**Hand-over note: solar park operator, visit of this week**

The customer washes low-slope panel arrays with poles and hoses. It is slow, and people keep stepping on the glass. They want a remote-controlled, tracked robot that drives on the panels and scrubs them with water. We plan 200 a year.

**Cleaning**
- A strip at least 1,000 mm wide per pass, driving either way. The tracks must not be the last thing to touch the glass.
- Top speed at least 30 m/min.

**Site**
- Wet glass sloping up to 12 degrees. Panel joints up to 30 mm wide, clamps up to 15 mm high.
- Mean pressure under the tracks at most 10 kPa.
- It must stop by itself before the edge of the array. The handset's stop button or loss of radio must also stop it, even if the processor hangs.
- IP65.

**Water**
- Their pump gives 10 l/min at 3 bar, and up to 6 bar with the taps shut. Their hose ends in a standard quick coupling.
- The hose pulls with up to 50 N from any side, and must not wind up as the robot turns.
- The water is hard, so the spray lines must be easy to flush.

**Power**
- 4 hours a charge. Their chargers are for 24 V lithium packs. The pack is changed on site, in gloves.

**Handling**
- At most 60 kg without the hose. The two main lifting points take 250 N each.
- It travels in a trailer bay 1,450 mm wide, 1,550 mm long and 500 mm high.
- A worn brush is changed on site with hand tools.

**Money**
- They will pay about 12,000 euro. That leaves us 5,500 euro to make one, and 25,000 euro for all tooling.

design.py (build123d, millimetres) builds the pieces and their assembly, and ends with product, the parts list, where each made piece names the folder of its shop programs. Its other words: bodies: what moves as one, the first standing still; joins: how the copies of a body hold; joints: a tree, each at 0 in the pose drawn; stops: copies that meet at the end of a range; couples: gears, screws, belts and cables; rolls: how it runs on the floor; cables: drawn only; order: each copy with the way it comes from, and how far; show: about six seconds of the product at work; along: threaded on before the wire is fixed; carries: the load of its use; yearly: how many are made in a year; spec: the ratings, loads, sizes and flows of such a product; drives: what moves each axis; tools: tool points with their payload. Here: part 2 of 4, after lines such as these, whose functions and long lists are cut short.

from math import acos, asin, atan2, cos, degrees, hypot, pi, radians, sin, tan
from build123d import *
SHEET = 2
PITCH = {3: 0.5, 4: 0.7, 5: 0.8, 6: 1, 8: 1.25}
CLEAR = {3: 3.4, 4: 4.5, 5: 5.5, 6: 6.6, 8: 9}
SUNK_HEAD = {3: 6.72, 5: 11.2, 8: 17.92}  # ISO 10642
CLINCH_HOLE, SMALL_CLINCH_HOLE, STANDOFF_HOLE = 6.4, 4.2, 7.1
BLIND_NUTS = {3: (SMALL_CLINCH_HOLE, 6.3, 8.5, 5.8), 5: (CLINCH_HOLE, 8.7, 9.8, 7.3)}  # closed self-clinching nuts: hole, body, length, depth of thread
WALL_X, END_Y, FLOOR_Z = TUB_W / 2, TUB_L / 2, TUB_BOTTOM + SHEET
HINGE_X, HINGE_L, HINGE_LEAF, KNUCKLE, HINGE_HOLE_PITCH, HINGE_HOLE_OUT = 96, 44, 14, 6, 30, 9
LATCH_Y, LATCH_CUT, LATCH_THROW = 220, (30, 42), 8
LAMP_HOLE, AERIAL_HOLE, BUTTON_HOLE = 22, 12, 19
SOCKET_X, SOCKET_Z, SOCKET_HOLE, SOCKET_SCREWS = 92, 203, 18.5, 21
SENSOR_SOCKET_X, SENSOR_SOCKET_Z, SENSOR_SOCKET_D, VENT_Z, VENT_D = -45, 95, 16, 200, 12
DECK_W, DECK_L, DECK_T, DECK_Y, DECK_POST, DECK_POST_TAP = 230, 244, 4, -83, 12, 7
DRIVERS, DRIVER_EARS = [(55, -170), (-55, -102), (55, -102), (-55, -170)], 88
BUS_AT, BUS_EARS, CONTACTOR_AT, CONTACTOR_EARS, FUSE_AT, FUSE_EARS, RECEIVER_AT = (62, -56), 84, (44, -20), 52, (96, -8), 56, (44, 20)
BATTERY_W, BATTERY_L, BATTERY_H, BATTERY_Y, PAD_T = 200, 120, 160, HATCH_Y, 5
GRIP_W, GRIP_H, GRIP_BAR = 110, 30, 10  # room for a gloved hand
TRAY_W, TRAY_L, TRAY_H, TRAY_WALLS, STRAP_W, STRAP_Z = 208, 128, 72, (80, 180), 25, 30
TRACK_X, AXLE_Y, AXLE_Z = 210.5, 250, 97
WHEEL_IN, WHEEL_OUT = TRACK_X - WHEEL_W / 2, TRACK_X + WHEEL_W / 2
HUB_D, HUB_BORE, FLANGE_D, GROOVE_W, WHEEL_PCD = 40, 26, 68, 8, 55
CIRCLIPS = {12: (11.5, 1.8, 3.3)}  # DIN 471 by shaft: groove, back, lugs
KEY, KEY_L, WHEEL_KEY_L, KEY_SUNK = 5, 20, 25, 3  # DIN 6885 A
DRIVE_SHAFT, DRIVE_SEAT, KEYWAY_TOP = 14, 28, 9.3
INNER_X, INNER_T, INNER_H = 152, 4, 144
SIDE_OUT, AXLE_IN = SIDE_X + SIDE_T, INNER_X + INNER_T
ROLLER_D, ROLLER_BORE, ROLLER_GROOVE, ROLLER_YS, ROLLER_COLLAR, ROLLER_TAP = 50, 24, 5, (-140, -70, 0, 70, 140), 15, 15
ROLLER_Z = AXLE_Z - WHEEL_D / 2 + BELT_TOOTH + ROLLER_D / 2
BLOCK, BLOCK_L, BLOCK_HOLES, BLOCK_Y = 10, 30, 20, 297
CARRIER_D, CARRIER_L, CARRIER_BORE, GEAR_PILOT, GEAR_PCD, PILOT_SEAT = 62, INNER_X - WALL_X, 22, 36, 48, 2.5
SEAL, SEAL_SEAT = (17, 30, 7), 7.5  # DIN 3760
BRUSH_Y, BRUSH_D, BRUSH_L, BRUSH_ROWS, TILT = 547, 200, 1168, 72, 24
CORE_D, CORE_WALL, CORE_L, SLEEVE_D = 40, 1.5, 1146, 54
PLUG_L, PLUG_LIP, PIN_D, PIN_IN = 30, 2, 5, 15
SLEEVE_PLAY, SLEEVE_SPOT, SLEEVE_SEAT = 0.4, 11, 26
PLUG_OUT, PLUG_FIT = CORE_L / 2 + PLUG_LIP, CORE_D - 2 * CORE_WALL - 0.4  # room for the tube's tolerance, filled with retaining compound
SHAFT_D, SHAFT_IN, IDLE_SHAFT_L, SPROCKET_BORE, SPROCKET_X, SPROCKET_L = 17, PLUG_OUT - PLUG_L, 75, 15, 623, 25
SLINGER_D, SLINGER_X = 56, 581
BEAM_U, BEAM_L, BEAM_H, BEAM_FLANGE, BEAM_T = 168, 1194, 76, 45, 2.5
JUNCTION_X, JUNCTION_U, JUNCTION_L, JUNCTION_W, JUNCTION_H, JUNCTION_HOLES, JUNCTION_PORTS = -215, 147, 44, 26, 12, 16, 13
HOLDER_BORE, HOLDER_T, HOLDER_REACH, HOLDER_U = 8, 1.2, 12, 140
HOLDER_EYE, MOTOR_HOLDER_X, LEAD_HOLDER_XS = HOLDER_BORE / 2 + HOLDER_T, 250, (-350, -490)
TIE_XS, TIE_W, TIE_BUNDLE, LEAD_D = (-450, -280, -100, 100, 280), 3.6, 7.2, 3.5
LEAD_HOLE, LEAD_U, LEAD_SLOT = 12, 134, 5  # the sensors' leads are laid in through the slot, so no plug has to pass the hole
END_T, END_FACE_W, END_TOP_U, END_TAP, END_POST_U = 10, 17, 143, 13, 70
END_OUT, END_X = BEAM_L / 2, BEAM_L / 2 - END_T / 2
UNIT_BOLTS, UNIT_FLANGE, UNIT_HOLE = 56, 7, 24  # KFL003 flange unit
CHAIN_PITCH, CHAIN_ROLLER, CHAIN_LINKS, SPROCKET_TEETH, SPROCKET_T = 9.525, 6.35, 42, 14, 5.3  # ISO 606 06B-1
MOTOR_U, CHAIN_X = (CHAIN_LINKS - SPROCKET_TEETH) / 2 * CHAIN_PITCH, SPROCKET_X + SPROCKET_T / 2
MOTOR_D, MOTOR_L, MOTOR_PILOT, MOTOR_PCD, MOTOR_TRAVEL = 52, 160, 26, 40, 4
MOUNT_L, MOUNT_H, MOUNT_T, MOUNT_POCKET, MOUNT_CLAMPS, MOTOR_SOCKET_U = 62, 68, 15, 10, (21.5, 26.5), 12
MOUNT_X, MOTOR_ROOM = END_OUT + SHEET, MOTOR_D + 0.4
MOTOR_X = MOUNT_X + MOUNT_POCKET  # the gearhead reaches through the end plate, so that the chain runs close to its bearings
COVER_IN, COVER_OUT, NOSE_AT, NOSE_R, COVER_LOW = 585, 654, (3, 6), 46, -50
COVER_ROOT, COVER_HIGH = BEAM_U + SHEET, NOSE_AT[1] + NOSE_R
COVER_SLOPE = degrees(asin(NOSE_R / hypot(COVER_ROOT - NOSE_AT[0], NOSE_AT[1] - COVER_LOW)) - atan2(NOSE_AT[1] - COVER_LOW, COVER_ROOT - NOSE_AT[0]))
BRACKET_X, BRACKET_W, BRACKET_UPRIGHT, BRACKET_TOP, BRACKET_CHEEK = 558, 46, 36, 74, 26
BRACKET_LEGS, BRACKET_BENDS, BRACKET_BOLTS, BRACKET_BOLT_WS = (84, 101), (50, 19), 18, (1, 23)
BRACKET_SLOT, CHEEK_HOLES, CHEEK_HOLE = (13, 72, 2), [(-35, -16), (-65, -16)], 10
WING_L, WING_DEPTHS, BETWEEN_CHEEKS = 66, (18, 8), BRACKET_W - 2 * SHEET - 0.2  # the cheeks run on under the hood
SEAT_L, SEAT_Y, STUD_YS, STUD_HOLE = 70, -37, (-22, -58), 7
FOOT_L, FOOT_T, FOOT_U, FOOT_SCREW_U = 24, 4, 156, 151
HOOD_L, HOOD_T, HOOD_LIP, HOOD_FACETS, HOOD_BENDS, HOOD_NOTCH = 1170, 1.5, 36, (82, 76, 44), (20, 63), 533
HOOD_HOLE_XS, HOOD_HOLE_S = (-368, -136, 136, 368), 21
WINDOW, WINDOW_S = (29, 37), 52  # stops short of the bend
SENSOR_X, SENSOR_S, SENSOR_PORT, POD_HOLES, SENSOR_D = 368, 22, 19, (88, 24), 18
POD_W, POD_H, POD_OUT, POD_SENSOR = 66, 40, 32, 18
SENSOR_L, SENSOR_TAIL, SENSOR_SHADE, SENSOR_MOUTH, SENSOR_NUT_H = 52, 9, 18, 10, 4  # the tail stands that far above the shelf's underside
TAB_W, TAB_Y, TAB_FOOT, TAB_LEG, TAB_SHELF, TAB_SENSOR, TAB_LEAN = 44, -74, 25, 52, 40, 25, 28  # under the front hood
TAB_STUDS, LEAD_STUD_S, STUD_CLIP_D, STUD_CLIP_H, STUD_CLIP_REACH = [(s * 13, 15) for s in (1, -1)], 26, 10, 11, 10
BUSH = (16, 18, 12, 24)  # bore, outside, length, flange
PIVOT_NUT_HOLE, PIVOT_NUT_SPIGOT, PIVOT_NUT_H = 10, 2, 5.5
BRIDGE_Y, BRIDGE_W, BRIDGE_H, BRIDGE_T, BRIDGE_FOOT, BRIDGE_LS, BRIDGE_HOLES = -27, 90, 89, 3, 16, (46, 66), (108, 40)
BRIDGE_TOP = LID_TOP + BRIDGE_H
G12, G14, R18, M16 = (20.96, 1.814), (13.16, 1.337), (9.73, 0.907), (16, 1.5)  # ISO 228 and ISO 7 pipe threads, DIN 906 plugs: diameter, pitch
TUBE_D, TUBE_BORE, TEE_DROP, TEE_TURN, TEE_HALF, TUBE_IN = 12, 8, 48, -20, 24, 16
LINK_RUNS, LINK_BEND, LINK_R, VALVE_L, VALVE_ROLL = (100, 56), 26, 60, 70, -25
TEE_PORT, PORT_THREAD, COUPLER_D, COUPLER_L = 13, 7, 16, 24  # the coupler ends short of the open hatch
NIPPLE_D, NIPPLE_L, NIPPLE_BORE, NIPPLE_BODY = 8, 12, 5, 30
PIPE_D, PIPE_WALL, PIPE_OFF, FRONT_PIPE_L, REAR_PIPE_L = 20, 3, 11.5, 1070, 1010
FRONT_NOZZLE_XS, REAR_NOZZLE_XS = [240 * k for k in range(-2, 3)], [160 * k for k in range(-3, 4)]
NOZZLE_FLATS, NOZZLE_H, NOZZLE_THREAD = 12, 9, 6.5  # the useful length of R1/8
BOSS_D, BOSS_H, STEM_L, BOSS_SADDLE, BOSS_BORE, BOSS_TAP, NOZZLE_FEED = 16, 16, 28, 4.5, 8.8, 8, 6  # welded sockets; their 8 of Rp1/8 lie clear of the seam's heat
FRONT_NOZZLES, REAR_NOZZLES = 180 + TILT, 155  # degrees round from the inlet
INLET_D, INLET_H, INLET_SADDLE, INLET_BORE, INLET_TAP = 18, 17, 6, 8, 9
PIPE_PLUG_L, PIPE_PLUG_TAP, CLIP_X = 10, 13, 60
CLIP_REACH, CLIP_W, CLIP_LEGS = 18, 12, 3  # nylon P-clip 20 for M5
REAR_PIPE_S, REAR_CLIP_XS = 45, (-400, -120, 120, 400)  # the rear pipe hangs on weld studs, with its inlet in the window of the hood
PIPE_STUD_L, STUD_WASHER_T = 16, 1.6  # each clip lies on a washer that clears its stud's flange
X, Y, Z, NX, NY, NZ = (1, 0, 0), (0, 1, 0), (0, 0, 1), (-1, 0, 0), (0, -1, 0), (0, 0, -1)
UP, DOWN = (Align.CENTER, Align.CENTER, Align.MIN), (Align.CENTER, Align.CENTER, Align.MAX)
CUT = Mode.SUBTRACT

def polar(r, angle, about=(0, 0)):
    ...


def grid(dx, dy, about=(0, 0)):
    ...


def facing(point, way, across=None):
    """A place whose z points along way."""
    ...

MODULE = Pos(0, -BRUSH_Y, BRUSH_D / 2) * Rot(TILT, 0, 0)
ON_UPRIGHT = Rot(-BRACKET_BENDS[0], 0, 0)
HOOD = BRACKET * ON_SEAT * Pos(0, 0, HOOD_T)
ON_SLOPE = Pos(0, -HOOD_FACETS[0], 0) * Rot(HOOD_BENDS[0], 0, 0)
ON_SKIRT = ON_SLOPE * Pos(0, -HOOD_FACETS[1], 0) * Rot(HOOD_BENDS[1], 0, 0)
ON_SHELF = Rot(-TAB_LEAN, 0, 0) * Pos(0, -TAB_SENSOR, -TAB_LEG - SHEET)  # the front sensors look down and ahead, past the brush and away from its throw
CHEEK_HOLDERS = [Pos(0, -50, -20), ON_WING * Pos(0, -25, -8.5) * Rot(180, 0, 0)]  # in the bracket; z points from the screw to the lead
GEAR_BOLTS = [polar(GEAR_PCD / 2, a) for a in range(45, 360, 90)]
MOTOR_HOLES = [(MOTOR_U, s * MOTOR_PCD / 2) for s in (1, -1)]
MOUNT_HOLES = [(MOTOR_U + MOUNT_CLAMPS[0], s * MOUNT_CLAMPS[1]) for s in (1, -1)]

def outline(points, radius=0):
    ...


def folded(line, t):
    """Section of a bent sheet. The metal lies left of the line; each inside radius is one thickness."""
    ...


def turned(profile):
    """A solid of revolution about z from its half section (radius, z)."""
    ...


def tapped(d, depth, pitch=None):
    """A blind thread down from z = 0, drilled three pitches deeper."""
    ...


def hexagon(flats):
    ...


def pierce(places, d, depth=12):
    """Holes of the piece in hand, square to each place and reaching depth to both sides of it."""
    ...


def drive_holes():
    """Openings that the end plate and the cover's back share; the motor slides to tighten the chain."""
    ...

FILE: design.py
def motor_mount_blank():
    with BuildPart() as mount:
        with BuildSketch():
            with Locations((MOTOR_U, 0)):
                RectangleRounded(MOUNT_L, MOUNT_H, 4)
        extrude(amount=MOUNT_T)
        pierce([(MOTOR_U, 0)], MOTOR_PILOT + 0.4, MOUNT_T)
    return mount.part


def make_motor_mount():
    """Holds the gearhead in a pocket, and slides under the cover to tighten the chain; its clamp screws stand clear of sprocket and chain"""
    with BuildPart() as mount:
        add(motor_mount_blank())
        pierce([(MOTOR_U, 0)], MOTOR_ROOM, MOUNT_POCKET)
        with BuildSketch():
            with Locations(*MOUNT_HOLES):
                SlotCenterToCenter(MOTOR_TRAVEL, CLEAR[5])
        extrude(amount=MOUNT_T, mode=CUT)
        with Locations(*[(*at, MOUNT_T) for at in MOTOR_HOLES]):
            CounterSinkHole(CLEAR[5] / 2, SUNK_HEAD[5] / 2, counter_sink_angle=90)
    return mount.part


def cover_outline(inset):
    """The chain cover seen along the roller, that far inside its skin."""
    r = NOSE_R - inset
    low = polar(r, COVER_SLOPE - 90, NOSE_AT)
    with BuildSketch() as shape:
        with BuildLine():
            Polyline(low, (COVER_ROOT, low[1] + (COVER_ROOT - low[0]) * tan(radians(COVER_SLOPE))), (COVER_ROOT, NOSE_AT[1] + r), polar(r, 90, NOSE_AT))
            ThreePointArc(polar(r, 90, NOSE_AT), polar(r, 180, NOSE_AT), low)
        make_face()
    return shape.sketch


def make_cover_band():
    low, inner = polar(NOSE_R, COVER_SLOPE - 90, NOSE_AT), polar(NOSE_R - SHEET, COVER_SLOPE - 90, NOSE_AT)
    leg = (COVER_ROOT - inner[0]) / cos(radians(COVER_SLOPE))
    with BuildPart() as band:
        with BuildSketch():
            with BuildLine():
                Polyline(low, polar(leg, COVER_SLOPE, low), polar(leg, COVER_SLOPE, inner), inner)
                ThreePointArc(inner, polar(NOSE_R - SHEET, 180, NOSE_AT), polar(NOSE_R - SHEET, 90, NOSE_AT))
                Polyline(polar(NOSE_R - SHEET, 90, NOSE_AT), (COVER_ROOT, COVER_HIGH - SHEET), (COVER_ROOT, COVER_HIGH), polar(NOSE_R, 90, NOSE_AT))
                ThreePointArc(polar(NOSE_R, 90, NOSE_AT), polar(NOSE_R, 180, NOSE_AT), low)
            make_face()
        extrude(amount=COVER_OUT - COVER_IN, dir=Z)
    return band.part


def make_cover_face():
    depth, low = COVER_OUT - COVER_IN, COVER_LOW + 3
    with BuildPart() as face:
        extrude(Plane.XZ * folded([(COVER_ROOT, 0), (COVER_ROOT, depth), (-NOSE_R, depth)], SHEET), NOSE_R + 20, both=True)
        extrude(cover_outline(SHEET), depth, Z, mode=Mode.INTERSECT)
        with Locations((COVER_ROOT, low, 0)):  # square at the bend
            Box(40, 10, 2 * depth, align=(Align.CENTER, Align.MAX, Align.CENTER), mode=CUT)
        pierce([(END_POST_U, 0, depth)], CLEAR[5], 3)
        pierce([facing((COVER_ROOT, s * END_FACE_W, END_X - COVER_IN), X) for s in (1, -1)], CLEAR[5], 3)
    return face.part


def make_cover_back():
    with BuildPart() as back:
        with BuildSketch():
            add(cover_outline(SHEET + 0.4))
            with Locations((COVER_ROOT, 0)):
                Rectangle(2 * SHEET + 0.8, 4 * NOSE_R, mode=CUT)
            add(drive_holes(), mode=CUT)
        extrude(amount=SHEET, dir=Z)
        pierce([(s * UNIT_BOLTS / 2, 0) for s in (1, -1)], CLEAR[6])
        pierce(MOUNT_HOLES, CLEAR[5])
        pierce([(END_POST_U, 0)], 10)
    return back.part


def make_hood_bracket():
    """A channel whose cheeks stand on the beam and run on as ribs under two facets of the hood."""
    upright, arm = BRACKET_LEGS
    knee, half, root = -BRACKET_BENDS[0], BRACKET_W / 2, 2 * SHEET + 1
    foot = polar(BRACKET_TOP - BEAM_H / 2, knee)
    corner = (-BRACKET_CHEEK * tan(radians(-knee / 2)), -BRACKET_CHEEK)
    level, slope = 180 + BRACKET_BENDS[1], 180 + BRACKET_BENDS[1] + HOOD_BENDS[0]
    crown = polar(HOOD_FACETS[0] - HOOD_T * tan(radians(HOOD_BENDS[0] / 2)), level, (-arm, 0))
    tip = polar(WING_L, slope, crown)
    wing = [(4 - arm, -root), (4 - arm, 0), (-arm, 0), crown, tip, polar(WING_DEPTHS[1], slope + 90, tip), polar(WING_DEPTHS[0], level + 90, crown), (5 - arm, -BRACKET_CHEEK)]
    cheek = [*wing, corner, polar(BRACKET_CHEEK, knee - 90, foot), foot, (0, 0), (-4, 0), (-4, -root)]
    with BuildPart() as bracket:
        extrude(Plane.YZ * folded([polar(upright, knee), (0, 0), (-arm, 0)], SHEET), BRACKET_UPRIGHT / 2, both=True)
        extrude(Plane.XZ.offset(5) * folded([(half, -root), (half, 0), (-half, 0), (-half, -root)], SHEET), arm - 10, NY)
        for x in (half - SHEET, -half):
            extrude(Plane.YZ.offset(x) * outline(cheek), SHEET, X)
        pierce([facing((0, *at), X) for at in CHEEK_HOLES], CHEEK_HOLE, half)
        pierce([place * facing((0, 0, 0), X) for place in CHEEK_HOLDERS], CLEAR[4], half)
        with BuildSketch():
            with Locations((0, -arm / 2)):
                RectangleRounded(*BRACKET_SLOT)
        extrude(amount=-SHEET, mode=CUT)
        with BuildSketch(Plane(ON_UPRIGHT)):  # slots let the foot settle on the beam
            with Locations(*[(s * BRACKET_BOLTS / 2, BRACKET_TOP - w - 3) for s in (1, -1) for w in BRACKET_BOLT_WS]):
                SlotCenterToCenter(8, CLEAR[5], rotation=90)
        extrude(amount=-SHEET, mode=CUT)
    return bracket.part


def make_bracket_seat():
    """Welded between the cheeks; takes the hood's studs."""
    with BuildPart() as seat:
        with Locations((0, SEAT_Y)):
            Box(BETWEEN_CHEEKS, SEAT_L, SHEET, align=DOWN)
        pierce([(0, y) for y in STUD_YS], STUD_HOLE)
    return seat.part


def make_bracket_foot():
    """Welded to the cheeks and the upright; its screw is reached through the bracket's slot."""
    with BuildPart() as foot:
        with Locations((0, FOOT_U - FOOT_SCREW_U)):
            Box(BETWEEN_CHEEKS, FOOT_L, FOOT_T, align=UP)
        pierce([(0, 0)], CLEAR[5])
    return foot.part


def make_hood():
    crown = (-HOOD_FACETS[0], 0)
    brow = polar(HOOD_FACETS[1], 180 + HOOD_BENDS[0], crown)
    with BuildPart() as hood:
        extrude(Plane.YZ * folded([(0, -HOOD_LIP), (0, 0), crown, brow, polar(HOOD_FACETS[2], 180 + sum(HOOD_BENDS), brow)], HOOD_T), HOOD_L / 2, both=True)
        with Locations((HOOD_L / 2, 0), (-HOOD_L / 2, 0)):  # the brackets pass the lip here
            Box(HOOD_L - 2 * HOOD_NOTCH, 6 * HOOD_T, 3 * HOOD_LIP, mode=CUT)
        pierce([ON_SLOPE * Pos(x, -HOOD_HOLE_S) for x in HOOD_HOLE_XS], CLEAR[3], 2)
        with BuildSketch(Plane(ON_SLOPE)):
            with Locations((0, -WINDOW_S)):
                RectangleRounded(*WINDOW, 4)
        extrude(amount=-HOOD_T, mode=CUT)
        for s in (1, -1):
            pierce([ON_SKIRT * Pos(s * SENSOR_X, -SENSOR_S)], SENSOR_PORT, 2)
            pierce([ON_SKIRT * Pos(*at) for at in grid(*POD_HOLES, (s * SENSOR_X, -SENSOR_S))], CLEAR[3], 2)
    return hood.part


def make_sensor_pod():
    """Its back lies on the hood's skirt; the sensor stands in the shelf, under the roof."""
    half = POD_H / 2
    with BuildPart() as pod:
        extrude(Plane.YZ * folded([(-half, POD_OUT), (-half, 0), (half, 0), (half, POD_OUT)], SHEET), POD_W / 2, both=True)
        with BuildSketch():
            Rectangle(POD_HOLES[0], POD_H - 6 * SHEET)
            with Locations((POD_HOLES[0] / 2, 0), (-POD_HOLES[0] / 2, 0)):
                RectangleRounded(12, POD_HOLES[1] + 11, 3)
        extrude(amount=SHEET)
        pierce(grid(*POD_HOLES), CLEAR[3], 3)
        pierce([(0, 0)], LEAD_HOLE, 3)
        pierce([facing((0, -half, POD_SENSOR), Y)], SENSOR_D + 0.5, 3)
    return pod.part


def make_sensor_tab():
    """Hangs on two studs under the front hood; its shelf holds a sensor in the hood's nose, ahead of the brush."""
    knee = polar(TAB_LEG, 270 - TAB_LEAN)
    with BuildPart() as tab:
        extrude(Plane.YZ * folded([(TAB_FOOT, 0), (0, 0), knee, polar(TAB_SHELF, 180 - TAB_LEAN, knee)], SHEET), TAB_W / 2, both=True)
        pierce(TAB_STUDS, STUD_HOLE, 3)
        pierce([ON_SHELF], SENSOR_D + 0.5, 3)
    return tab.part


def make_core_tube():
    with BuildPart() as tube:
        Cylinder(CORE_D / 2, CORE_L)
        Cylinder(CORE_D / 2 - CORE_WALL, CORE_L, mode=CUT)
        pierce([facing((0, 0, s * (PLUG_OUT - PIN_IN)), X) for s in (1, -1)], PIN_D, CORE_D)
        pierce([facing((0, 0, PIN_IN - PLUG_OUT), Y)], CLEAR[5], CORE_D)  # for the sleeve's screws, at the idle end
    return tube.part


def make_core_plug():
    r, bore, lip = PLUG_FIT / 2, SHAFT_D / 2, PLUG_L - PLUG_LIP
    with BuildPart() as plug:
        add(turned([(bore, 0), (r - 1, 0), (r, 1), (r, lip), (CORE_D / 2, lip), (CORE_D / 2, PLUG_L), (bore + 0.4, PLUG_L), (bore, PLUG_L - 0.4)]))
        pierce([facing((0, 0, PLUG_L - PIN_IN), X)], PIN_D, CORE_D)
        pierce([facing((0, 0, PLUG_L - PIN_IN), Y)], 5, CORE_D)  # tapped for the sleeve's screws
    return plug.part


SHAFT_R, SPROCKET_FIT = (SHAFT_D - 0.03) / 2, SPROCKET_BORE - 0.03  # they slide into the plug, the flange unit and the sprocket
DRIVE_SHOULDER, DRIVE_SHAFT_L = SPROCKET_X - SHAFT_IN, SPROCKET_X + SPROCKET_L - SHAFT_IN


def make_idle_shaft():
    with BuildPart() as shaft:
        Cylinder(SHAFT_R, IDLE_SHAFT_L, align=UP)
        chamfer(shaft.edges().filter_by(GeomType.CIRCLE), 0.5)
        pierce([facing((0, 0, PLUG_L - PIN_IN), X)], PIN_D)
    return shaft.part


def keyseat(radius, z, length=KEY_L):
    """The cutter's path for a key on the +x side of a shaft."""
    with BuildPart() as seat:
        with BuildSketch(Plane.YZ.offset(radius - KEY_SUNK)):
            with Locations((0, z)):
                SlotOverall(length, KEY, rotation=90)
        extrude(amount=KEY)
    return seat.part


def make_drive_shaft():
    r = SPROCKET_FIT / 2
    with BuildPart() as shaft:
        add(turned([(0, 0), (SHAFT_R - 0.5, 0), (SHAFT_R, 0.5), (SHAFT_R, DRIVE_SHOULDER), (r, DRIVE_SHOULDER), (r, DRIVE_SHAFT_L - 0.5), (r - 0.5, DRIVE_SHAFT_L),
                    (0, DRIVE_SHAFT_L)]))
        pierce([facing((0, 0, PLUG_L - PIN_IN), X)], PIN_D)
        add(keyseat(SPROCKET_BORE / 2, DRIVE_SHOULDER + SPROCKET_L / 2), mode=CUT)
    return shaft.part


def make_slinger():
    with BuildPart() as disc:
        with BuildSketch():
            Circle(SLINGER_D / 2)
            Circle(SHAFT_D / 2 - 0.3, mode=CUT)
        extrude(amount=SHEET)
    return disc.part


# ======== Water
def make_swivel_bridge():
    half, toe = BRIDGE_W / 2, BRIDGE_W / 2 + BRIDGE_FOOT
    line = [(toe, BRIDGE_T), (half, BRIDGE_T), (half, BRIDGE_H), (-half, BRIDGE_H), (-half, BRIDGE_T), (-toe, BRIDGE_T)]
    taper = [(BRIDGE_LS[1] / 2, 0), (BRIDGE_LS[1] / 2, 4 * BRIDGE_T), (BRIDGE_LS[0] / 2, BRIDGE_H - 4 * BRIDGE_T), (BRIDGE_LS[0] / 2, BRIDGE_H)]
    with BuildPart() as bridge:
        extrude(Plane.XZ * folded(line, BRIDGE_T), BRIDGE_LS[1], both=True)
        extrude(Plane.YZ * outline(taper + [(-y, z) for y, z in taper[::-1]]), toe, both=True, mode=Mode.INTERSECT)
        fillet([e for e in bridge.edges().filter_by(Axis.Z) if abs(e.center().X) > toe - 1], 4)
        pierce([(0, 0, BRIDGE_H)], 21.5, 4)
        pierce(grid(*BRIDGE_HOLES), CLEAR[5], 4)
    return bridge.part


NOZZLE_SEATS = [[Rot(turn, 0, 0) * Pos(x, 0, PIPE_D / 2) for x in xs] for turn, xs in ((FRONT_NOZZLES, FRONT_NOZZLE_XS), (REAR_NOZZLES, REAR_NOZZLE_XS))]

def spray_pipe(length, seats):
    """Lies along x with its inlet up. Each nozzle has a socket welded on, and a plug at each end comes out to flush it."""
    with BuildPart() as pipe:
        with BuildSketch(Plane.YZ):
            Circle(PIPE_D / 2)
            Circle(PIPE_D / 2 - PIPE_WALL, mode=CUT)
        extrude(amount=length / 2, both=True)
        pierce([(0, 0, PIPE_D / 2)], INLET_BORE, 6)
        pierce(seats, NOZZLE_FEED, 6)
        with Locations(*[facing((s * length / 2, 0, 0), (s, 0, 0)) for s in (1, -1)]):
            add(tapped(M16[0], PIPE_PLUG_TAP, M16[1]), mode=CUT)
    return pipe.part


def make_front_spray_pipe():
    return spray_pipe(FRONT_PIPE_L, NOZZLE_SEATS[0])


def make_rear_spray_pipe():
    return spray_pipe(REAR_PIPE_L, NOZZLE_SEATS[1])


def make_pipe_inlet():
    """Its saddle fits the pipe all round, for the weld."""
    with BuildPart() as inlet:
        with Locations((0, 0, -INLET_SADDLE)):
            add(make_washer(INLET_BORE, INLET_D, INLET_H + INLET_SADDLE))
        pierce([facing((0, 0, -PIPE_D / 2), X)], PIPE_D)
        with Locations((0, 0, INLET_H)):
            add(tapped(G14[0], INLET_TAP, G14[1]), mode=CUT)
    return inlet.part


def nozzle_socket(height):
    """Saddled for the weld, like the inlet; it stands that high above the pipe."""
    with BuildPart() as socket:
        with Locations((0, 0, -BOSS_SADDLE)):
            add(make_washer(BOSS_BORE, BOSS_D, height + BOSS_SADDLE))
        pierce([facing((0, 0, -PIPE_D / 2), X)], PIPE_D)
        pierce([(0, 0, height)], R18[0], BOSS_TAP)
    return socket.part


def make_nozzle_stem():
    """Carries a front nozzle down to the beam's lower edge."""
    return nozzle_socket(STEM_L)


def make_nozzle_boss():
    return nozzle_socket(BOSS_H)


# ======== Bought fasteners
FLATS, NUT_H, LOCK_NUT_H = {3: 5.5, 4: 7, 5: 8, 6: 10, 8: 13}, {3: 2.4, 4: 3.2, 5: 4.7, 6: 5.2}, {3: 4, 4: 5, 5: 6.2, 6: 7}


def socket_screw(head, d, length, key, top, depth):
    with BuildPart() as screw:
        add(turned([(0, -length), (0.38 * d, -length), (d / 2, 0.12 * d - length), *head, (0, top)]))
        extrude(Plane.XY.offset(top) * hexagon(key), -depth, mode=CUT)
    return screw.part


def make_cap_screw(d, length):
    r = {5: 4.25, 6: 5}[d]
    return socket_screw([(d / 2, 0), (r, 0), (r, 0.9 * d), (0.9 * r, d)], d, length, d - 1, d, 0.55 * d)


def make_button_screw(d, length):
    r, h, key = {3: (2.85, 1.65, 2), 4: (3.8, 2.2, 2.5), 5: (4.75, 2.75, 3), 6: (5.25, 3.3, 4)}[d]
    return socket_screw([(d / 2, 0), (r, 0), (r, 0.15 * h), (0.9 * r, 0.4 * h), (0.7 * r, 0.75 * h), (0.47 * r, h)], d, length, key, h, 0.6 * h)


def make_sunk_screw(d, length):
    r = SUNK_HEAD[d] / 2
    return socket_screw([(d / 2, d / 2 - r), (r, 0)], d, length, {3: 2, 5: 3, 8: 5}[d], 0, 0.4 * d)


def make_set_screw(d, length):
    return socket_screw([(d / 2, 0)], d, length, d / 2, 0, 0.4 * length)


def make_hex_bolt(d, length):
    with BuildPart() as bolt:
        extrude(hexagon(FLATS[d]), {5: 3.5, 6: 4, 8: 5.3}[d])
        Cylinder(d / 2, length, align=DOWN)
    return bolt.part


def make_nut(d, flats=None, h=None, lock=False):
    with BuildPart() as nut:
        extrude(hexagon(flats or FLATS[d]), h or NUT_H[d])
        if lock:
            Cylinder(0.46 * FLATS[d], LOCK_NUT_H[d], align=UP)
        pierce([(0, 0)], d)
    return nut.part


def make_washer(bore, d, t):
    return turned([(bore / 2, 0), (d / 2, 0), (d / 2, t), (bore / 2, t)])


def make_clinch_nut():
    return turned([(2.5, -0.9), (CLINCH_HOLE / 2, -0.9), (CLINCH_HOLE / 2, 0), (4.35, 0), (4.35, 2), (2.5, 2)])


def make_pivot_nut():
    with BuildPart() as nut:
        extrude(hexagon(FLATS[8]), PIVOT_NUT_H)
        Cylinder(PIVOT_NUT_HOLE / 2, PIVOT_NUT_SPIGOT, align=DOWN)
        pierce([(0, 0)], 8)
    return nut.part


def make_blind_nut(d):
    hole, body, length, depth = BLIND_NUTS[d]
    return turned([(d / 2, -0.9), (hole / 2, -0.9), (hole / 2, 0), (body / 2, 0), (body / 2, length), (0, length), (0, depth), (d / 2, depth)])


def make_blind_standoff():
    r, floor = STANDOFF_HOLE / 2, DECK_POST - DECK_POST_TAP
    return turned([(0, 0), (r, 0), (r, DECK_POST), (2, DECK_POST), (2, floor), (0, floor)])


def make_circlip(d):
    groove, back, lug = CIRCLIPS[d]
    r, gap, across = groove / 2, 3.3, 3.35
    with BuildPart() as ring:
        with BuildSketch():
            with Locations((0, 0.2 * back)):
                Circle(r + 0.8 * back)
            with Locations((0, -r - lug / 2)):
                Rectangle(3 * gap, 2 * lug)
            Circle(r + lug, mode=Mode.INTERSECT)
            Circle(r, mode=CUT)
            with Locations((0, -r)):
                Rectangle(gap, 2 * r, mode=CUT)
            with Locations(*[polar(r + lug / 2, s * degrees(asin(across / (r + lug / 2))) - 90) for s in (1, -1)]):  # for the pliers
                Circle(0.85, mode=CUT)
        extrude(amount=1)
    return ring.part


def make_weld_stud(length=12):
    return turned([(0, 0), (3.25, 0), (3.25, 1), (2.25, 1), (2.25, 2), (2.5, 2), (2.5, length - 0.5), (2, length), (0, length)])


def make_standoff(d, length, stud, depth):
    relief = 1.5 * PITCH[d]
    with BuildPart() as post:
        Cylinder(0.59 * FLATS[d], length, align=UP)
        chamfer(post.edges().filter_by(GeomType.CIRCLE), 0.08 * FLATS[d])
        extrude(hexagon(FLATS[d]).rotate(Axis.Z, 30), length, mode=Mode.INTERSECT)
        pierce([(0, 0, length)], d, depth)
        Cylinder(d / 2 - 0.65 * PITCH[d], relief, align=DOWN)
        with Locations((0, 0, -relief)):
            Cylinder(d / 2, stud - relief, align=DOWN)
        chamfer(post.edges().group_by(Axis.Z)[0], 0.6 * PITCH[d])
    return post.part


def make_key(length):
    with BuildPart() as key:
        with BuildSketch():
            SlotOverall(length, KEY)
        extrude(amount=KEY)
        chamfer(key.edges().filter_by(Plane.XY), 0.3)
    return key.part


def make_spring_pin():
    with BuildPart() as pin:
        Cylinder(PIN_D / 2, CORE_D - 0.4)
        Cylinder(PIN_D / 2 - 1, CORE_D, mode=CUT)
        with Locations((PIN_D / 2, 0)):
            Box(PIN_D, 0.6, CORE_D, mode=CUT)
    return pin.part


# ======== Bought drive parts
def make_inner_ring(bearing):
    return make_washer(bearing[0], bearing[0] + 0.32 * (bearing[1] - bearing[0]), bearing[2])


def make_outer_ring(bearing):
    return make_washer(bearing[0] + 0.32 * (bearing[1] - bearing[0]) + 0.1, bearing[1], bearing[2])


def make_shaft_seal():
    r, out, w = SEAL[0] / 2, SEAL[1] / 2, SEAL[2]
    return turned([(r + 1.5, 0), (out, 0), (out, w), (out - 1.6, w), (out - 1.6, 2), (r + 2.4, 2), (r + 2.4, w - 0.4), (r + 1.6, w - 0.4), (r, 5), (r + 1.5, 2)])


def make_bush():
    bore, out, length, flange = BUSH[0] / 2, BUSH[1] / 2, BUSH[2], BUSH[3] / 2
    return turned([(bore, 1 - length), (out - 0.4, 1 - length), (out, 1.8 - length), (out, 0), (flange, 0), (flange, 1), (bore, 1)])


def make_travel_motor():
    """Gearhead, motor and brake behind the face at z = 0."""
    with BuildPart() as case:
        add(turned([(0, -10), (SEAL[0] / 2 + 0.05, -10), (SEAL[0] / 2 + 0.05, 4), (GEAR_PILOT / 2, 4), (GEAR_PILOT / 2, 0), (30, 0), (30, -62), (26, -62), (26, -139),
                    (28, -139), (28, -168), (24, -172), (0, -172)]))
        with BuildSketch(Plane.XY.offset(-64)):
            RectangleRounded(57, 57, 8)
        extrude(amount=-72)
        with Locations((0, 31, -122)):  # the outlet of the leads
            Box(18, 8, 18)
        pierce(GEAR_BOLTS, 5)
    return case.part


TRAVEL_SHOULDER = WHEEL_IN - WALL_X + SHEET
TRAVEL_END, TRAVEL_KEY = TRAVEL_SHOULDER + DRIVE_SEAT - 1, TRAVEL_SHOULDER + 13.5


def make_travel_output():
    r = DRIVE_SHAFT / 2 - 0.01
    with BuildPart() as shaft:
        add(turned([(0, -9.95), (SEAL[0] / 2, -9.95), (SEAL[0] / 2, TRAVEL_SHOULDER), (r, TRAVEL_SHOULDER), (r, TRAVEL_END - 0.5), (r - 0.5, TRAVEL_END), (0, TRAVEL_END)]))
        fillet(shaft.edges().filter_by_position(Axis.Z, TRAVEL_SHOULDER - 0.1, TRAVEL_SHOULDER + 0.1).filter_by(GeomType.CIRCLE).sort_by(SortBy.RADIUS)[0], 0.4)
        add(keyseat(DRIVE_SHAFT / 2, TRAVEL_KEY, WHEEL_KEY_L), mode=CUT)
        pierce([(0, 0, TRAVEL_END)], 5, 15)
    return shaft.part


MOTOR_PLUG, LEAD_PLUG, PLUG_IN = (12, 14, 40), (8, 10, 28), 7  # thread, body, length


def make_brush_motor():
    r = MOTOR_D / 2
    with BuildPart() as case:
        add(turned([(0, -10), (SPROCKET_BORE / 2 + 0.05, -10), (SPROCKET_BORE / 2 + 0.05, 3), (MOTOR_PILOT / 2, 3), (MOTOR_PILOT / 2, 0), (r, 0), (r, -52),
                    (r - 1.5, -52), (r - 1.5, -56), (r, -56), (r, 4 - MOTOR_L), (r - 3, -MOTOR_L), (0, -MOTOR_L)]))
        pierce([polar(MOTOR_PCD / 2, a) for a in (90, 270)], 5, 10)
        pierce([(MOTOR_SOCKET_U, 0, -MOTOR_L)], MOTOR_PLUG[0], PLUG_IN)  # its socket
    return case.part


MOTOR_END = SPROCKET_X + SPROCKET_L - MOTOR_X
MOTOR_KEY = MOTOR_END - SPROCKET_L / 2


def make_brush_output():
    with BuildPart() as shaft:
        with Locations((0, 0, MOTOR_END)):
            Cylinder(SPROCKET_BORE / 2 - 0.01, MOTOR_END + 9.95, align=DOWN)
        add(keyseat(SPROCKET_BORE / 2, MOTOR_KEY), mode=CUT)
    return shaft.part


SPROCKET_R, SPROCKET_HUB, SPROCKET_SCREW_Z = CHAIN_PITCH / 2 / sin(pi / SPROCKET_TEETH), 31, 13


def make_sprocket():
    seat = 0.51 * CHAIN_ROLLER
    with BuildSketch() as gap:
        with Locations((SPROCKET_R, 0)):
            Circle(seat)
        Polygon((SPROCKET_R - 1.2, -3), (SPROCKET_R + 3, -4.9), (SPROCKET_R + 3, 4.9), (SPROCKET_R - 1.2, 3), align=None)
    with BuildPart() as sprocket:
        with BuildSketch():
            Circle(SPROCKET_R + 2)
            with PolarLocations(0, SPROCKET_TEETH):
                add(gap.sketch, mode=CUT)
        extrude(amount=SPROCKET_T / 2, both=True)
        Cylinder(SPROCKET_HUB / 2, SPROCKET_L - SPROCKET_T / 2, align=UP)
        pierce([(0, 0)], SPROCKET_BORE, SPROCKET_L)
        with Locations((4.9, 0)):
            Box(9.8, KEY, 2 * SPROCKET_L, mode=CUT)
        pierce([facing((0, SPROCKET_HUB / 2, SPROCKET_SCREW_Z), Y)], 5)
    return sprocket.part


def make_chain():
    """The pins step clockwise from the top of the roller's sprocket."""
    run, step = MOTOR_U / CHAIN_PITCH, 360 / SPROCKET_TEETH
    upper = [(k * CHAIN_PITCH, SPROCKET_R) if k <= run else polar(SPROCKET_R, 90 - (k - run) * step, (MOTOR_U, 0)) for k in range(CHAIN_LINKS // 2)]
    pins = [Vector(p) for p in upper + [(MOTOR_U - u, -w) for u, w in upper]]
    links = [Location((p + q) / 2, degrees(atan2(q.Y - p.Y, q.X - p.X))) for p, q in zip(pins, pins[1:] + pins[:1])]
    with BuildPart() as chain:
        for places, inside, t in ((links[::2], 2.86, 1.4), (links[1::2], 4.3, 1.05)):
            with BuildSketch(Plane.XY.offset(inside), Plane.XY.offset(-inside - t)):
                with Locations(*places):
                    SlotCenterToCenter(CHAIN_PITCH, 8.2)
            extrude(amount=t)
        with Locations(*pins):
            Cylinder(CHAIN_ROLLER / 2, 5.72)
            Cylinder(1.64, 13.5)
    return chain.part


UNIT_RING, UNIT_SCREW_Z = 25, 18.5


def make_flange_unit():
    with BuildPart() as housing:
        half = [(UNIT_BOLTS / 2 + 7.5, 5), (8, 22)]
        extrude(outline([(s * u, e * w) for s, e, way in ((1, 1, 1), (-1, 1, -1), (-1, -1, 1), (1, -1, -1)) for u, w in half[::way]], 4), UNIT_FLANGE, Z)
        Cone(21.5, 20.5, 15, align=UP)
        add(turned([(0, 0), (UNIT_RING / 2 - 2, 0), (UNIT_RING / 2 - 2, 1.95), (UNIT_RING / 2 + 0.05, 1.95), (UNIT_RING / 2 + 0.05, 15), (0, 15)]), mode=CUT)
        pierce([(s * UNIT_BOLTS / 2, 0) for s in (1, -1)], 7)
    return housing.part


def make_flange_unit_ring():
    with BuildPart() as ring:
        add(turned([(SHAFT_D / 2, 2), (UNIT_RING / 2, 2), (UNIT_RING / 2, 22), (SHAFT_D / 2, 22)]))
        pierce([facing((0, UNIT_RING / 2, UNIT_SCREW_Z), Y)], 4, 6)
    return ring.part


SLEEVE_SCREWS = [facing((0, s * SLEEVE_SEAT, PIN_IN - PLUG_OUT), (0, s, 0)) for s in (1, -1)]


def make_bristle_sleeve():
    """Slides on the core tube. With its two screws out, and the idle end plate and slinger off, it comes away."""
    # Rows of tufts on a plastic core; the tufts of a row are drawn as one
    root, tip, step = SLEEVE_D / 2, BRUSH_D / 2, 360 / BRUSH_ROWS
    row = ((root, -0.06), (tip, -0.07), (tip, 0), (tip, 0.07), (root, 0.06))
    with BuildPart() as sleeve:
        extrude(outline([polar(r, (k + share) * step) for k in range(BRUSH_ROWS) for r, share in row]), BRUSH_L / 2, both=True)
        flare = [((CORE_D + SLEEVE_PLAY) / 2, PLUG_OUT), (root + 2, PLUG_OUT), (tip - 8, BRUSH_L / 2 - 0.5), (tip + 1, BRUSH_L / 2 - 2)]
        add(turned(flare + [(r, -z) for r, z in flare[::-1]]), mode=Mode.INTERSECT)
        with Locations(*[Rot(0, 0, TILT) * screw for screw in SLEEVE_SCREWS]):
            Cylinder(SLEEVE_SPOT / 2, tip, align=UP, mode=CUT)
            Cylinder(CLEAR[5] / 2, root, mode=CUT)
    return sleeve.part


# ======== Bought fittings
def hinge_leaf(knuckles, way):
    """The pin runs along x; the leaf lies toward way, its back at z = -KNUCKLE / 2."""
    r, third = KNUCKLE / 2, HINGE_L / 3
    with BuildPart() as leaf:
        with Locations((0, way * (HINGE_LEAF + r + 0.2) / 2, -r)):
            Box(HINGE_L, HINGE_LEAF - r - 0.2, SHEET, align=UP)
        for k in knuckles:
            with Locations((k * third, way * 2, -r)):
                Box(third - 0.1, 4, SHEET, align=UP)
            with Locations(facing((k * third, 0, 0), X)):
                Cylinder(r, third - 0.1)
        with Locations(*[(s * HINGE_HOLE_PITCH / 2, way * HINGE_HOLE_OUT, SHEET - r) for s in (1, -1)]):
            CounterSinkHole(CLEAR[3] / 2, SUNK_HEAD[3] / 2, counter_sink_angle=90)
    return leaf.part


def make_hinge_fixed_leaf():
    with BuildPart() as leaf:
        add(hinge_leaf((-1, 1), -1))
        Cylinder(1.5, HINGE_L - 1, rotation=(0, 90, 0))
    return leaf.part


def make_hinge_moving_leaf():
    with BuildPart() as leaf:
        add(hinge_leaf((0,), 1))
        Cylinder(1.53, HINGE_L, rotation=(0, 90, 0), mode=CUT)
    return leaf.part


def make_latch_body():
    w, l = LATCH_CUT
    with BuildPart() as body:
        with BuildSketch():
            with Locations((0, 3)):
                RectangleRounded(w + 8, l + 14, 3)
        extrude(amount=2)
        Box(w, l, 18, align=DOWN)
        with Locations((0, 10, 0)):
            Box(w, 22, 32.5, align=DOWN)
        for s in (1, -1):  # barbs
            extrude(Plane.XZ * outline([(s * (w / 2 - 1), -2.05), (s * (w / 2 + 0.7), -2.05), (s * (w / 2 - 1), -12)]), 6, both=True)
        with Locations((0, 0, 2)):
            Box(w - 6, l - 4, 16, align=DOWN, mode=CUT)
        with Locations((0, 10, 0)):
            Box(w - 6, 18, 30, align=DOWN, mode=CUT)
        with Locations((0, 20, -22)):
            Box(16.2, 4, 8, align=DOWN, mode=CUT)
    return body.part


def make_latch_slide():
    with BuildPart() as slide:
        with Locations((0, 14, 1)):
            Box(LATCH_CUT[0] - 6.2, 10, 30.9, align=DOWN)
        with Locations((0, 5, -11)):  # the finger's ledge
            Box(LATCH_CUT[0] - 6.2, 28, 2.9, align=DOWN)
        extrude(Plane.YZ * outline([(14, -22.1), (14, -29.9), (29, -29.9), (36, -22.9), (36, -22.1)]), 8, both=True)  # its ramp meets the coaming
    return slide.part


def panel_part(head, d, depth):
    """A head on z = 0 with its threaded body below."""
    return turned([(0, -depth), (d / 2, -depth), (d / 2, 0), *head])


def make_lamp():
    return panel_part([(17, 0), *[polar(17, a, (0, 14)) for a in range(0, 90, 10)], (0, 31)], LAMP_HOLE, 30)


def make_aerial():
    return panel_part([(24, 0), (24, 14), (23, 17), (20, 19), (0, 20)], AERIAL_HOLE, 14)


def make_power_button():
    return panel_part([(11, 0), (11, 1), (10, 2), (8, 2), (8, 1.4), (6.5, 1.4), (6.5, 2.2), (0, 2.2)], BUTTON_HOLE, 32)


def make_socket():
    with BuildPart() as socket:
        with BuildSketch():
            RectangleRounded(28, 28, 3.5)
        extrude(amount=2.5)
        add(turned([(0, -14), (9, -14), (9, 0), (10, 0), (10, 13), (8, 13), (8, 5), (0, 5)]))
        pierce(grid(SOCKET_SCREWS, SOCKET_SCREWS), 3.2)
    return socket.part


def make_power_socket():
    """A catch on top keeps the plug's ring from working loose."""
    with BuildPart() as socket:
        add(make_socket())
        extrude(Plane.YZ * outline([(11.7, 0), (17, 0), (17, 7), (14, 12), (11.7, 12)], 0.8), 7, both=True)
    return socket.part


def make_socket_cap():
    with BuildPart() as cap:
        add(turned([(10, 4), (11.5, 4), (11.5, 16), (10, 18), (0, 18), (0, 13), (10, 13)]))
        with BuildSketch(Plane.XY.offset(18)):  # the grip
            SlotOverall(18, 4)
        extrude(amount=2)
    return cap.part


PLUG_AXIS, PLUG_TAIL = 26, 36


def make_cable_plug():
    """An angled plug; its cable leaves toward -y."""
    with BuildPart() as plug:
        add(turned([(10, 4), (11.5, 4), (11.5, 16), (9, 17), (9, 33), (7, 35), (0, 35), (0, 13), (10, 13)]))
        with Locations(facing((0, 0, PLUG_AXIS), NY)):
            add(turned([(0, 0), (8, 0), (8, 22), (8.8, 22), (8.8, 30), (5, PLUG_TAIL), (0, PLUG_TAIL)]))
    return plug.part


def make_sensor_socket():
    with BuildPart() as socket:
        add(panel_part([(10, 0), (10, 3.5), (9.5, 4), (0, 4)], SENSOR_SOCKET_D, 15))
        pierce([(0, 0, 4)], 12, 9)
    return socket.part


SENSOR_PLUG_AXIS, SENSOR_PLUG_TAIL = 20, 28


def make_sensor_plug():
    """An angled plug; its lead leaves toward +x."""
    with BuildPart() as plug:
        add(turned([(0, -5), (6, -5), (6, 4), (7.5, 4), (7.5, 13), (6.5, 13), (6.5, 25), (4.5, 27), (0, 27)]))
        with Locations(facing((0, 0, SENSOR_PLUG_AXIS), X)):
            add(turned([(0, 0), (5.5, 0), (5.5, 16), (3.5, SENSOR_PLUG_TAIL), (0, SENSOR_PLUG_TAIL)]))
    return plug.part


def make_straight_plug(d, body, length):
    return panel_part([(body / 2, 0), (body / 2, 9), (body / 2 - 0.5, 9), (body / 2 - 0.5, length - 10), (d / 2 - 1, length), (0, length)], d, PLUG_IN)


def make_vent():
    with BuildPart() as vent:
        add(panel_part([(8, 0), (8, 6), (7, 7.5), (0, 7.5)], VENT_D, 10))
        extrude(hexagon(17), 3)
        Cylinder(3, 10, align=DOWN, mode=CUT)
    return vent.part


def make_grommet(hole, t):
    r = hole / 2
    return turned([(4, 2), (r + 2, 2), (r + 2, 0), (r, 0), (r, -t), (r + 1, -t), (r - 0.5, -t - 3), (4, -t - 3)])


def p_clip(bore, height, reach, legs, hole, width=10):
    """Lies on z = 0 with its screw at the origin; what it holds runs along x, toward +y."""
    with BuildPart() as clip:
        with BuildSketch(Plane.YZ):
            with Locations((reach, height)):
                Circle(height)
            with Locations((-width / 2, 0)):
                Rectangle(reach + width / 2, legs, align=(Align.MIN, Align.MIN))
            with Locations((reach, height)):
                Circle(bore / 2, mode=CUT)
        extrude(amount=width / 2, both=True)
        pierce([(0, 0)], hole)
    return clip.part


def make_cable_holder():
    return p_clip(HOLDER_BORE, HOLDER_EYE, HOLDER_REACH, 2 * HOLDER_T, CLEAR[4])


def make_stud_clip():
    """Goes on a weld stud. The lead runs along x, and snaps in through a mouth toward +y."""
    with BuildPart() as clip:
        add(turned([(STUD_HOLE / 2, 0), (STUD_CLIP_D / 2, 0), (STUD_CLIP_D / 2, STUD_CLIP_H), (2.5, STUD_CLIP_H), (2.5, 2), (STUD_HOLE / 2, 2)]))
        with BuildSketch(Plane.YZ):
            with Locations((STUD_CLIP_REACH, STUD_CLIP_H / 2)):
                Circle(HOLDER_EYE)
                Rectangle(STUD_CLIP_REACH - 4, 2 * HOLDER_EYE, align=(Align.MAX, Align.CENTER))
                Circle(HOLDER_BORE / 2, mode=CUT)
                Rectangle(HOLDER_BORE, LEAD_D - 0.5, align=(Align.MIN, Align.CENTER), mode=CUT)
        extrude(amount=2.5, both=True)
    return clip.part


TIE_EYE = (PIPE_D + LEAD_D) / 2 + 1.5


def make_cable_tie():
    """Round the pipe, which runs along z, and the leads on its +x side."""
    wrap = degrees(acos((PIPE_D - TIE_BUNDLE) / 2 / TIE_EYE))
    with BuildPart() as tie:
        with BuildSketch():
            with Locations(polar(PIPE_D / 2 + 2, 120)):  # its head
                Rectangle(4.6, 6, rotation=120)
            for grow, mode in ((HOLDER_T, Mode.ADD), (0, CUT)):
                pipe, leads = PIPE_D / 2 + grow, TIE_BUNDLE / 2 + grow
                Circle(pipe, mode=mode)
                Polygon(polar(pipe, -wrap), polar(leads, -wrap, (TIE_EYE, 0)), polar(leads, wrap, (TIE_EYE, 0)), polar(pipe, wrap), align=None, mode=mode)
                with Locations((TIE_EYE, 0)):
                    Circle(leads, mode=mode)
        extrude(amount=TIE_W / 2, both=True)
    return tie.part


def make_edge_sensor():
    """A threaded barrel between two nuts. It looks along -z, its lens lies deep in a shade against spray and sun, and its lead leaves the tail on the axis."""
    r, mouth, front = SENSOR_D / 2, SENSOR_MOUTH / 2, SENSOR_TAIL - SENSOR_L
    lens = front + SENSOR_SHADE
    return turned([(0, lens), (mouth, lens), (mouth, front), (r - 2.5, front), (r - 1, lens), (r, lens), (r, SENSOR_TAIL - 1), (r - 1, SENSOR_TAIL), (0, SENSOR_TAIL)])


def eared_box(w, l, h, ears):
    """A case with a screw ear at each end of x."""
    with BuildPart() as box:
        with BuildSketch():
            RectangleRounded(ears + 9, min(l, 40), 2)
        extrude(amount=3)
        Box(w, l, h, align=UP)
        pierce([(s * ears / 2, 0) for s in (1, -1)], CLEAR[4])
    return box.part


def make_motor_driver():
    with BuildPart() as driver:
        add(eared_box(78, 60, 24, DRIVER_EARS))
        with Locations((0, -22, 24), (0, 22, 24)):  # power and signal terminals
            Box(56, 10, 8, align=UP)
        with Locations(*[(x, 0, 24) for x in range(-30, 31, 10)]):  # cooling ribs
            Box(2, 28, 6, align=UP)
    return driver.part


def make_contactor():
    with BuildPart() as contactor:
        add(eared_box(40, 34, 42, CONTACTOR_EARS))
        with Locations((-11, 0, 42), (11, 0, 42)):
            Cylinder(3, 10, align=UP)
    return contactor.part


def make_bus_block():
    return eared_box(74, 20, 22, BUS_EARS)


def make_fuse_holder():
    return eared_box(46, 22, 22, FUSE_EARS)


def make_control_fuse():
    with BuildPart() as holder:
        Box(12, 30, 18, align=UP)
        fillet(holder.edges().filter_by(Axis.Z), 2)
    return holder.part


def make_receiver():
    with BuildPart() as receiver:
        Box(46, 24, 14, align=UP)
        fillet(receiver.edges().filter_by(Axis.Z), 3)
    return receiver.part


JUNCTION_SOCKETS = [facing((s * JUNCTION_L / 2, y, JUNCTION_H / 2), (s, 0, 0)) for s, y in ((1, 0), (-1, JUNCTION_PORTS / 2), (-1, -JUNCTION_PORTS / 2))]


def make_junction():
    with BuildPart() as junction:
        Box(JUNCTION_L, JUNCTION_W, JUNCTION_H, align=UP)
        fillet(junction.edges().filter_by(Axis.Z), 1)
        pierce(JUNCTION_SOCKETS, LEAD_PLUG[0], PLUG_IN)
        pierce([(s * JUNCTION_HOLES / 2, 0) for s in (1, -1)], CLEAR[3], JUNCTION_H)
    return junction.part


BATTERY_SOCKET, BATTERY_PLUG = (60, -38), (30, 14, 10)


def make_battery():
    with BuildPart() as pack:
        Box(BATTERY_W, BATTERY_L, BATTERY_H, align=UP)
        fillet(pack.edges().filter_by(Axis.Z), 8)
        with Locations((0, 0, BATTERY_H)):  # its grip
            Box(GRIP_W + 2 * GRIP_BAR, 2 * GRIP_BAR, GRIP_H + GRIP_BAR, align=UP)
            Box(GRIP_W, 2 * GRIP_BAR, GRIP_H, align=UP, mode=CUT)
        fillet(pack.edges().filter_by_position(Axis.Z, BATTERY_H + GRIP_H - 1, 2 * BATTERY_H).filter_by(Axis.Y), GRIP_BAR / 2)
        with Locations((*BATTERY_SOCKET, BATTERY_H)):
            Box(BATTERY_PLUG[0] - 0.04, BATTERY_PLUG[1] - 0.04, BATTERY_PLUG[2], align=DOWN, mode=CUT)
    return pack.part


def make_battery_plug():
    with BuildPart() as plug:
        Box(*BATTERY_PLUG, align=DOWN)
        Box(BATTERY_PLUG[0] + 4, BATTERY_PLUG[1] + 4, 18, align=UP)
    return plug.part


def make_battery_strap():
    """From the tray's slots up inside its walls, and over the pack through its grip."""
    wall, side, top, t = TRAY_L / 2, BATTERY_L / 2, SHEET + PAD_T + BATTERY_H, 1.5
    outside = [(wall, STRAP_Z + 16), (wall + t, STRAP_Z + 16), (wall + t, STRAP_Z + 2 - t), (side, STRAP_Z + 2 - t), (side, top)]
    inside = [(wall, STRAP_Z + 2), (side + t, STRAP_Z + 2), (side + t, top + t)]
    with BuildPart() as strap:
        extrude(Plane.YZ * outline(outside + [(-y, z) for y, z in outside[::-1] + inside] + inside[::-1]), STRAP_W / 2, both=True)
    return strap.part


def make_swivel_body():
    with BuildPart() as body:
        extrude(hexagon(30), 34)
        Cylinder(G12[0] / 2, 17, align=DOWN)
        add(turned([(0, -17), (5, -17), (5, 10), (9.05, 10), (9.05, 16), (8.05, 16), (8.05, 34), (0, 34)]), mode=CUT)
    return body.part


def make_swivel_spindle():
    """Ends in the nipple of a hose quick coupling."""
    with BuildPart() as spindle:
        extrude(Plane.XY.offset(35) * hexagon(24), 9)
        add(turned([(0, 10.05), (9, 10.05), (9, 15.95), (8, 15.95), (8, 44), (10, 44), (10, 48), (8, 49), (8, 56), (6.5, 58), (6.5, 61), (8, 63), (8, 72), (7, 74), (0, 74)]))
        pierce([(0, 0)], 10, 80)
    return spindle.part


def push_in_port(half, r):
    """Half section of a port for 12 mm tube that ends at z = half."""
    return [(TUBE_BORE / 2, half - TUBE_IN), (TUBE_D / 2, half - TUBE_IN), (TUBE_D / 2, half), (r - 1, half), (r - 1, half - 3), (r, half - 3), (r, half - 9), (r - 1, half - 10)]


def make_tee():
    """A push-in port toward the front, and a G1/4 port for the coupler behind."""
    r, floor = 9, PORT_THREAD + 1 - TEE_PORT
    with BuildPart() as tee:
        extrude(Plane.XY.offset(-BRIDGE_T) * hexagon(27), -28)
        with Locations((0, 0, -31)):
            Cylinder(8, TEE_DROP - 31 - 6.5, align=DOWN)
        with Locations(facing((0, 0, -TEE_DROP), NY)):
            Cylinder(r, TEE_PORT, align=DOWN)
            add(turned(push_in_port(TEE_HALF, r + 1) + [(r, 0), (TUBE_BORE / 2, 0)]))
            add(turned([(0, 0), (TUBE_BORE / 2, 0), (TUBE_BORE / 2, floor), (G14[0] / 2, floor), (G14[0] / 2, -TEE_PORT), (0, -TEE_PORT)]), mode=CUT)
        pierce([(0, 0)], G12[0], 20)
        pierce([(0, 0)], TUBE_BORE, TEE_DROP)
    return tee.part


def poppet_room():
    """The water's way round a poppet on its guide, behind a seat at z = 0. Coupled, it stands open; parted, a spring shuts it"""
    seat = NIPPLE_BORE / 2
    with BuildPart() as room:
        add(turned([(0, 0), (seat, 0), (4.5, -2), (4.5, -11), (0, -11)]))
        add(turned([(0, -3), (1.5, -3), (seat + 0.7, -4.7), (seat + 0.7, -6), (1, -7), (1, -9), (0, -9)]), mode=CUT)
        with Locations((0, 0, -8)):
            Box(10, 1, 2, mode=CUT)
    return room.part


def make_hose_coupler():
    """The self-sealing socket on the live side, screwed into the tee."""
    r, socket, floor = COUPLER_D / 2, NIPPLE_D / 2 + 0.03, COUPLER_L - NIPPLE_L - 0.5
    with BuildPart() as coupler:
        extrude(hexagon(17), 6)
        add(turned([(0, -PORT_THREAD), (G14[0] / 2, -PORT_THREAD), (G14[0] / 2, 0), (r - 1, 0), (r - 1, 10), (r, 10), (r, COUPLER_L - 0.5), (r - 0.5, COUPLER_L),
                    (socket + 0.5, COUPLER_L), (socket, COUPLER_L - 0.5), (socket, floor), (0, floor)]))
        with Locations((0, 0, floor - 2)):
            Cylinder(NIPPLE_BORE / 2, 2, align=UP, mode=CUT)
            add(poppet_room(), mode=CUT)
        pierce([(0, 0, -PORT_THREAD)], TUBE_BORE, PORT_THREAD)
    return coupler.part


def make_hose_nipple():
    """Leaves with the rear hose, and shuts too, so that the hose doesn't drain over the hatch."""
    bore, r, body, port = NIPPLE_BORE / 2, NIPPLE_D / 2, COUPLER_D / 2, NIPPLE_BODY - TUBE_IN
    with BuildPart() as nipple:
        add(turned([(bore, -NIPPLE_L), (r - 0.5, -NIPPLE_L), (r, 0.5 - NIPPLE_L), (r, -7), (r - 0.8, -6), (r - 0.8, -4), (r, -3), (r, 0), (body - 0.5, 0), (body, 0.5),
                    (body, NIPPLE_BODY), (TUBE_D / 2, NIPPLE_BODY), (TUBE_D / 2, port), (0, port), (0, port - 11), (bore, port - 11)]))
        with Locations(facing((0, 0, port - 11), NZ)):
            add(poppet_room(), mode=CUT)
    return nipple.part


LINK_KNEE = (0, -LINK_RUNS[0])
LINK_END = polar(LINK_RUNS[1], LINK_BEND - 90, LINK_KNEE)


def make_link_tube():
    start = (0, TUBE_IN - TEE_HALF)
    with BuildPart() as tube:
        with BuildLine() as path:
            FilletPolyline(start, LINK_KNEE, LINK_END, radius=LINK_R)
        with BuildSketch(Plane(origin=start, z_dir=NY)):
            Circle(TUBE_D / 2)
            Circle(TUBE_BORE / 2, mode=CUT)
        sweep(path=path.line)
    return tube.part

def make_valve_body():
    port = push_in_port(VALVE_L / 2, 12)
    with BuildPart() as body:
        add(turned(port + [(r, -z) for r, z in port[::-1]]))
        extrude(Plane.XZ * outline([(-9, -22), (-16, -17), (-16, 17), (-9, 22)], 2), 4, both=True)  # the mounting web
        with Locations((0, 0, VALVE_L / 2 - 12)):  # the band that holds the collet
            add(make_washer(20, 25, 5))
        with Locations(facing((7, 0, 0), X)):
            Cylinder(11.5, 15, align=UP)
        with Locations(facing((0, 0, 0), X)):
            add(turned([(0, -7.05), (6.55, -7.05), (6.55, 12.05), (5.05, 12.05), (5.05, 22), (0, 22)]), mode=CUT)
    return body.part


def make_valve_knob():
    with BuildPart() as knob:
        add(turned([(0, -7), (6.5, -7), (6.5, 12), (5, 12), (5, 22.05), (11, 22.05), (11, 27), (10, 28), (0, 28)]))
        pierce([facing((0, 0, 0), X)], TUBE_BORE)
        extrude(Plane.XY.offset(27) * outline([(-11, -3), (22, -2), (22, 2), (-11, 3)], 1.5), 8, Z)
    return knob.part


FITTING_H = 24


def make_hose_fitting():
    with BuildPart() as fitting:
        extrude(hexagon(19), 13)
        add(turned([(0, -7), (G14[0] / 2, -7), (G14[0] / 2, 0), (9, 0), (9, 21), (8, 21), (8, FITTING_H), (0, FITTING_H)]))
        pierce([(0, 0)], TUBE_BORE)
        pierce([(0, 0, FITTING_H)], TUBE_D, 20)
    return fitting.part


def nozzle_body(height):
    """A hexagon on an R1/8 thread."""
    with BuildPart() as body:
        extrude(hexagon(NOZZLE_FLATS), height)
        Cylinder(R18[0] / 2, NOZZLE_THREAD, align=DOWN)
        pierce([(0, 0)], 5, NOZZLE_THREAD)
    return body.part


def make_nozzle():
    with BuildPart() as nozzle:
        add(nozzle_body(NOZZLE_H))
        pierce([(0, 0)], 1)
        extrude(Plane.YZ * outline([(0, NOZZLE_H - 2), (1.2, NOZZLE_H), (-1.2, NOZZLE_H)]), NOZZLE_FLATS, both=True, mode=CUT)  # the slit spreads the fan along the brush
    return nozzle.part


def make_deflector_nozzle():
    """The jet strikes a lip, which turns it by 75 degrees toward +y and spreads it."""
    with BuildPart() as nozzle:
        add(nozzle_body(NOZZLE_H))
        Cylinder(5, NOZZLE_H + 7, align=UP)
        pierce([(0, 0)], 5, NOZZLE_THREAD)
        pierce([(0, 0)], 1.2, NOZZLE_H + 2)
        lip = (-1, NOZZLE_H + 3.5)
        extrude(Plane.YZ * outline([(-1, NOZZLE_H + 1), (7, NOZZLE_H + 1), polar(8, 15, lip), lip]), NOZZLE_FLATS, both=True, mode=CUT)
    return nozzle.part


def make_pipe_clip():
    return p_clip(PIPE_D, PIPE_OFF, CLIP_REACH, CLIP_LEGS, 5.3, CLIP_W)


# ======== Where the copies stand
HALF_TURN = Rot(0, 0, 180)
HERE, FLIP = [Location()], Rot(180, 0, 0)


def both(places, frame=Location()):
    """First on the right track or the front module, then half a turn round."""
    return [turn * frame * place for turn in (Location(), HALF_TURN) for place in places]


def on_x(x, points, way=X):
    return [facing((x, y, z), way) for y, z in points]


def outward(x, points, way=1):
    """On both sides of the middle, facing out, or in."""
    return [facing((s * x, y, z), (s * way, 0, 0)) for s in (1, -1) for y, z in points]


def on_z(z, points, way=Z):
    return [facing((x, y, z), way) for x, y in points]


DRIVE, IDLER, ROLLERS, ZERO = [(-AXLE_Y, AXLE_Z)], [(AXLE_Y, AXLE_Z)], [(y, ROLLER_Z) for y in ROLLER_YS], [(0, 0)]
WHEEL_HALVES = [place for at in DRIVE + IDLER for place in (facing((TRACK_X + GROOVE_W / 2, *at), X), facing((TRACK_X - GROOVE_W / 2, *at), NX) * Rot(0, 0, 45))]
JACKS = (INNER_X - BLOCK / 2, SIDE_OUT + BLOCK / 2)
SOCKETS = both([facing((s * SOCKET_X, -END_Y, SOCKET_Z), NY) for s in (1, -1)])
SWIVEL = Pos(0, BRIDGE_Y, BRIDGE_TOP)
TEE = SWIVEL * Rot(0, 0, TEE_TURN)
COUPLER = TEE * facing((0, TEE_PORT, -TEE_DROP), Y)
NIPPLE = COUPLER * Pos(0, 0, COUPLER_L)
VALVE = TEE * Pos(*LINK_END, -TEE_DROP) * Rot(0, 0, LINK_BEND) * facing((0, TUBE_IN - VALVE_L / 2, 0), NY) * Rot(0, 0, VALVE_ROLL)
REAR_HOOD = HALF_TURN * HOOD
PIPES = [MODULE * Pos(0, BEAM_U + PIPE_OFF, 0) * Rot(-TILT, 0, 0), REAR_HOOD * ON_SLOPE * Pos(0, -REAR_PIPE_S, -HOOD_T - STUD_WASHER_T - PIPE_OFF)]
INLETS = [pipe * Pos(0, 0, PIPE_D / 2) for pipe in PIPES]
FRONT_CLIPS = [MODULE * facing((s * CLIP_X, BEAM_U, -CLIP_REACH), Y, NX) for s in (1, -1)]
PIPE_STUDS = [REAR_HOOD * ON_SLOPE * facing((x, CLIP_REACH - REAR_PIPE_S, -HOOD_T), NZ) for x in REAR_CLIP_XS]
REAR_CLIPS = [stud * Pos(0, 0, STUD_WASHER_T) for stud in PIPE_STUDS]
TABS = [HOOD * Pos(s * SENSOR_X, TAB_Y, -HOOD_T) for s in (1, -1)]
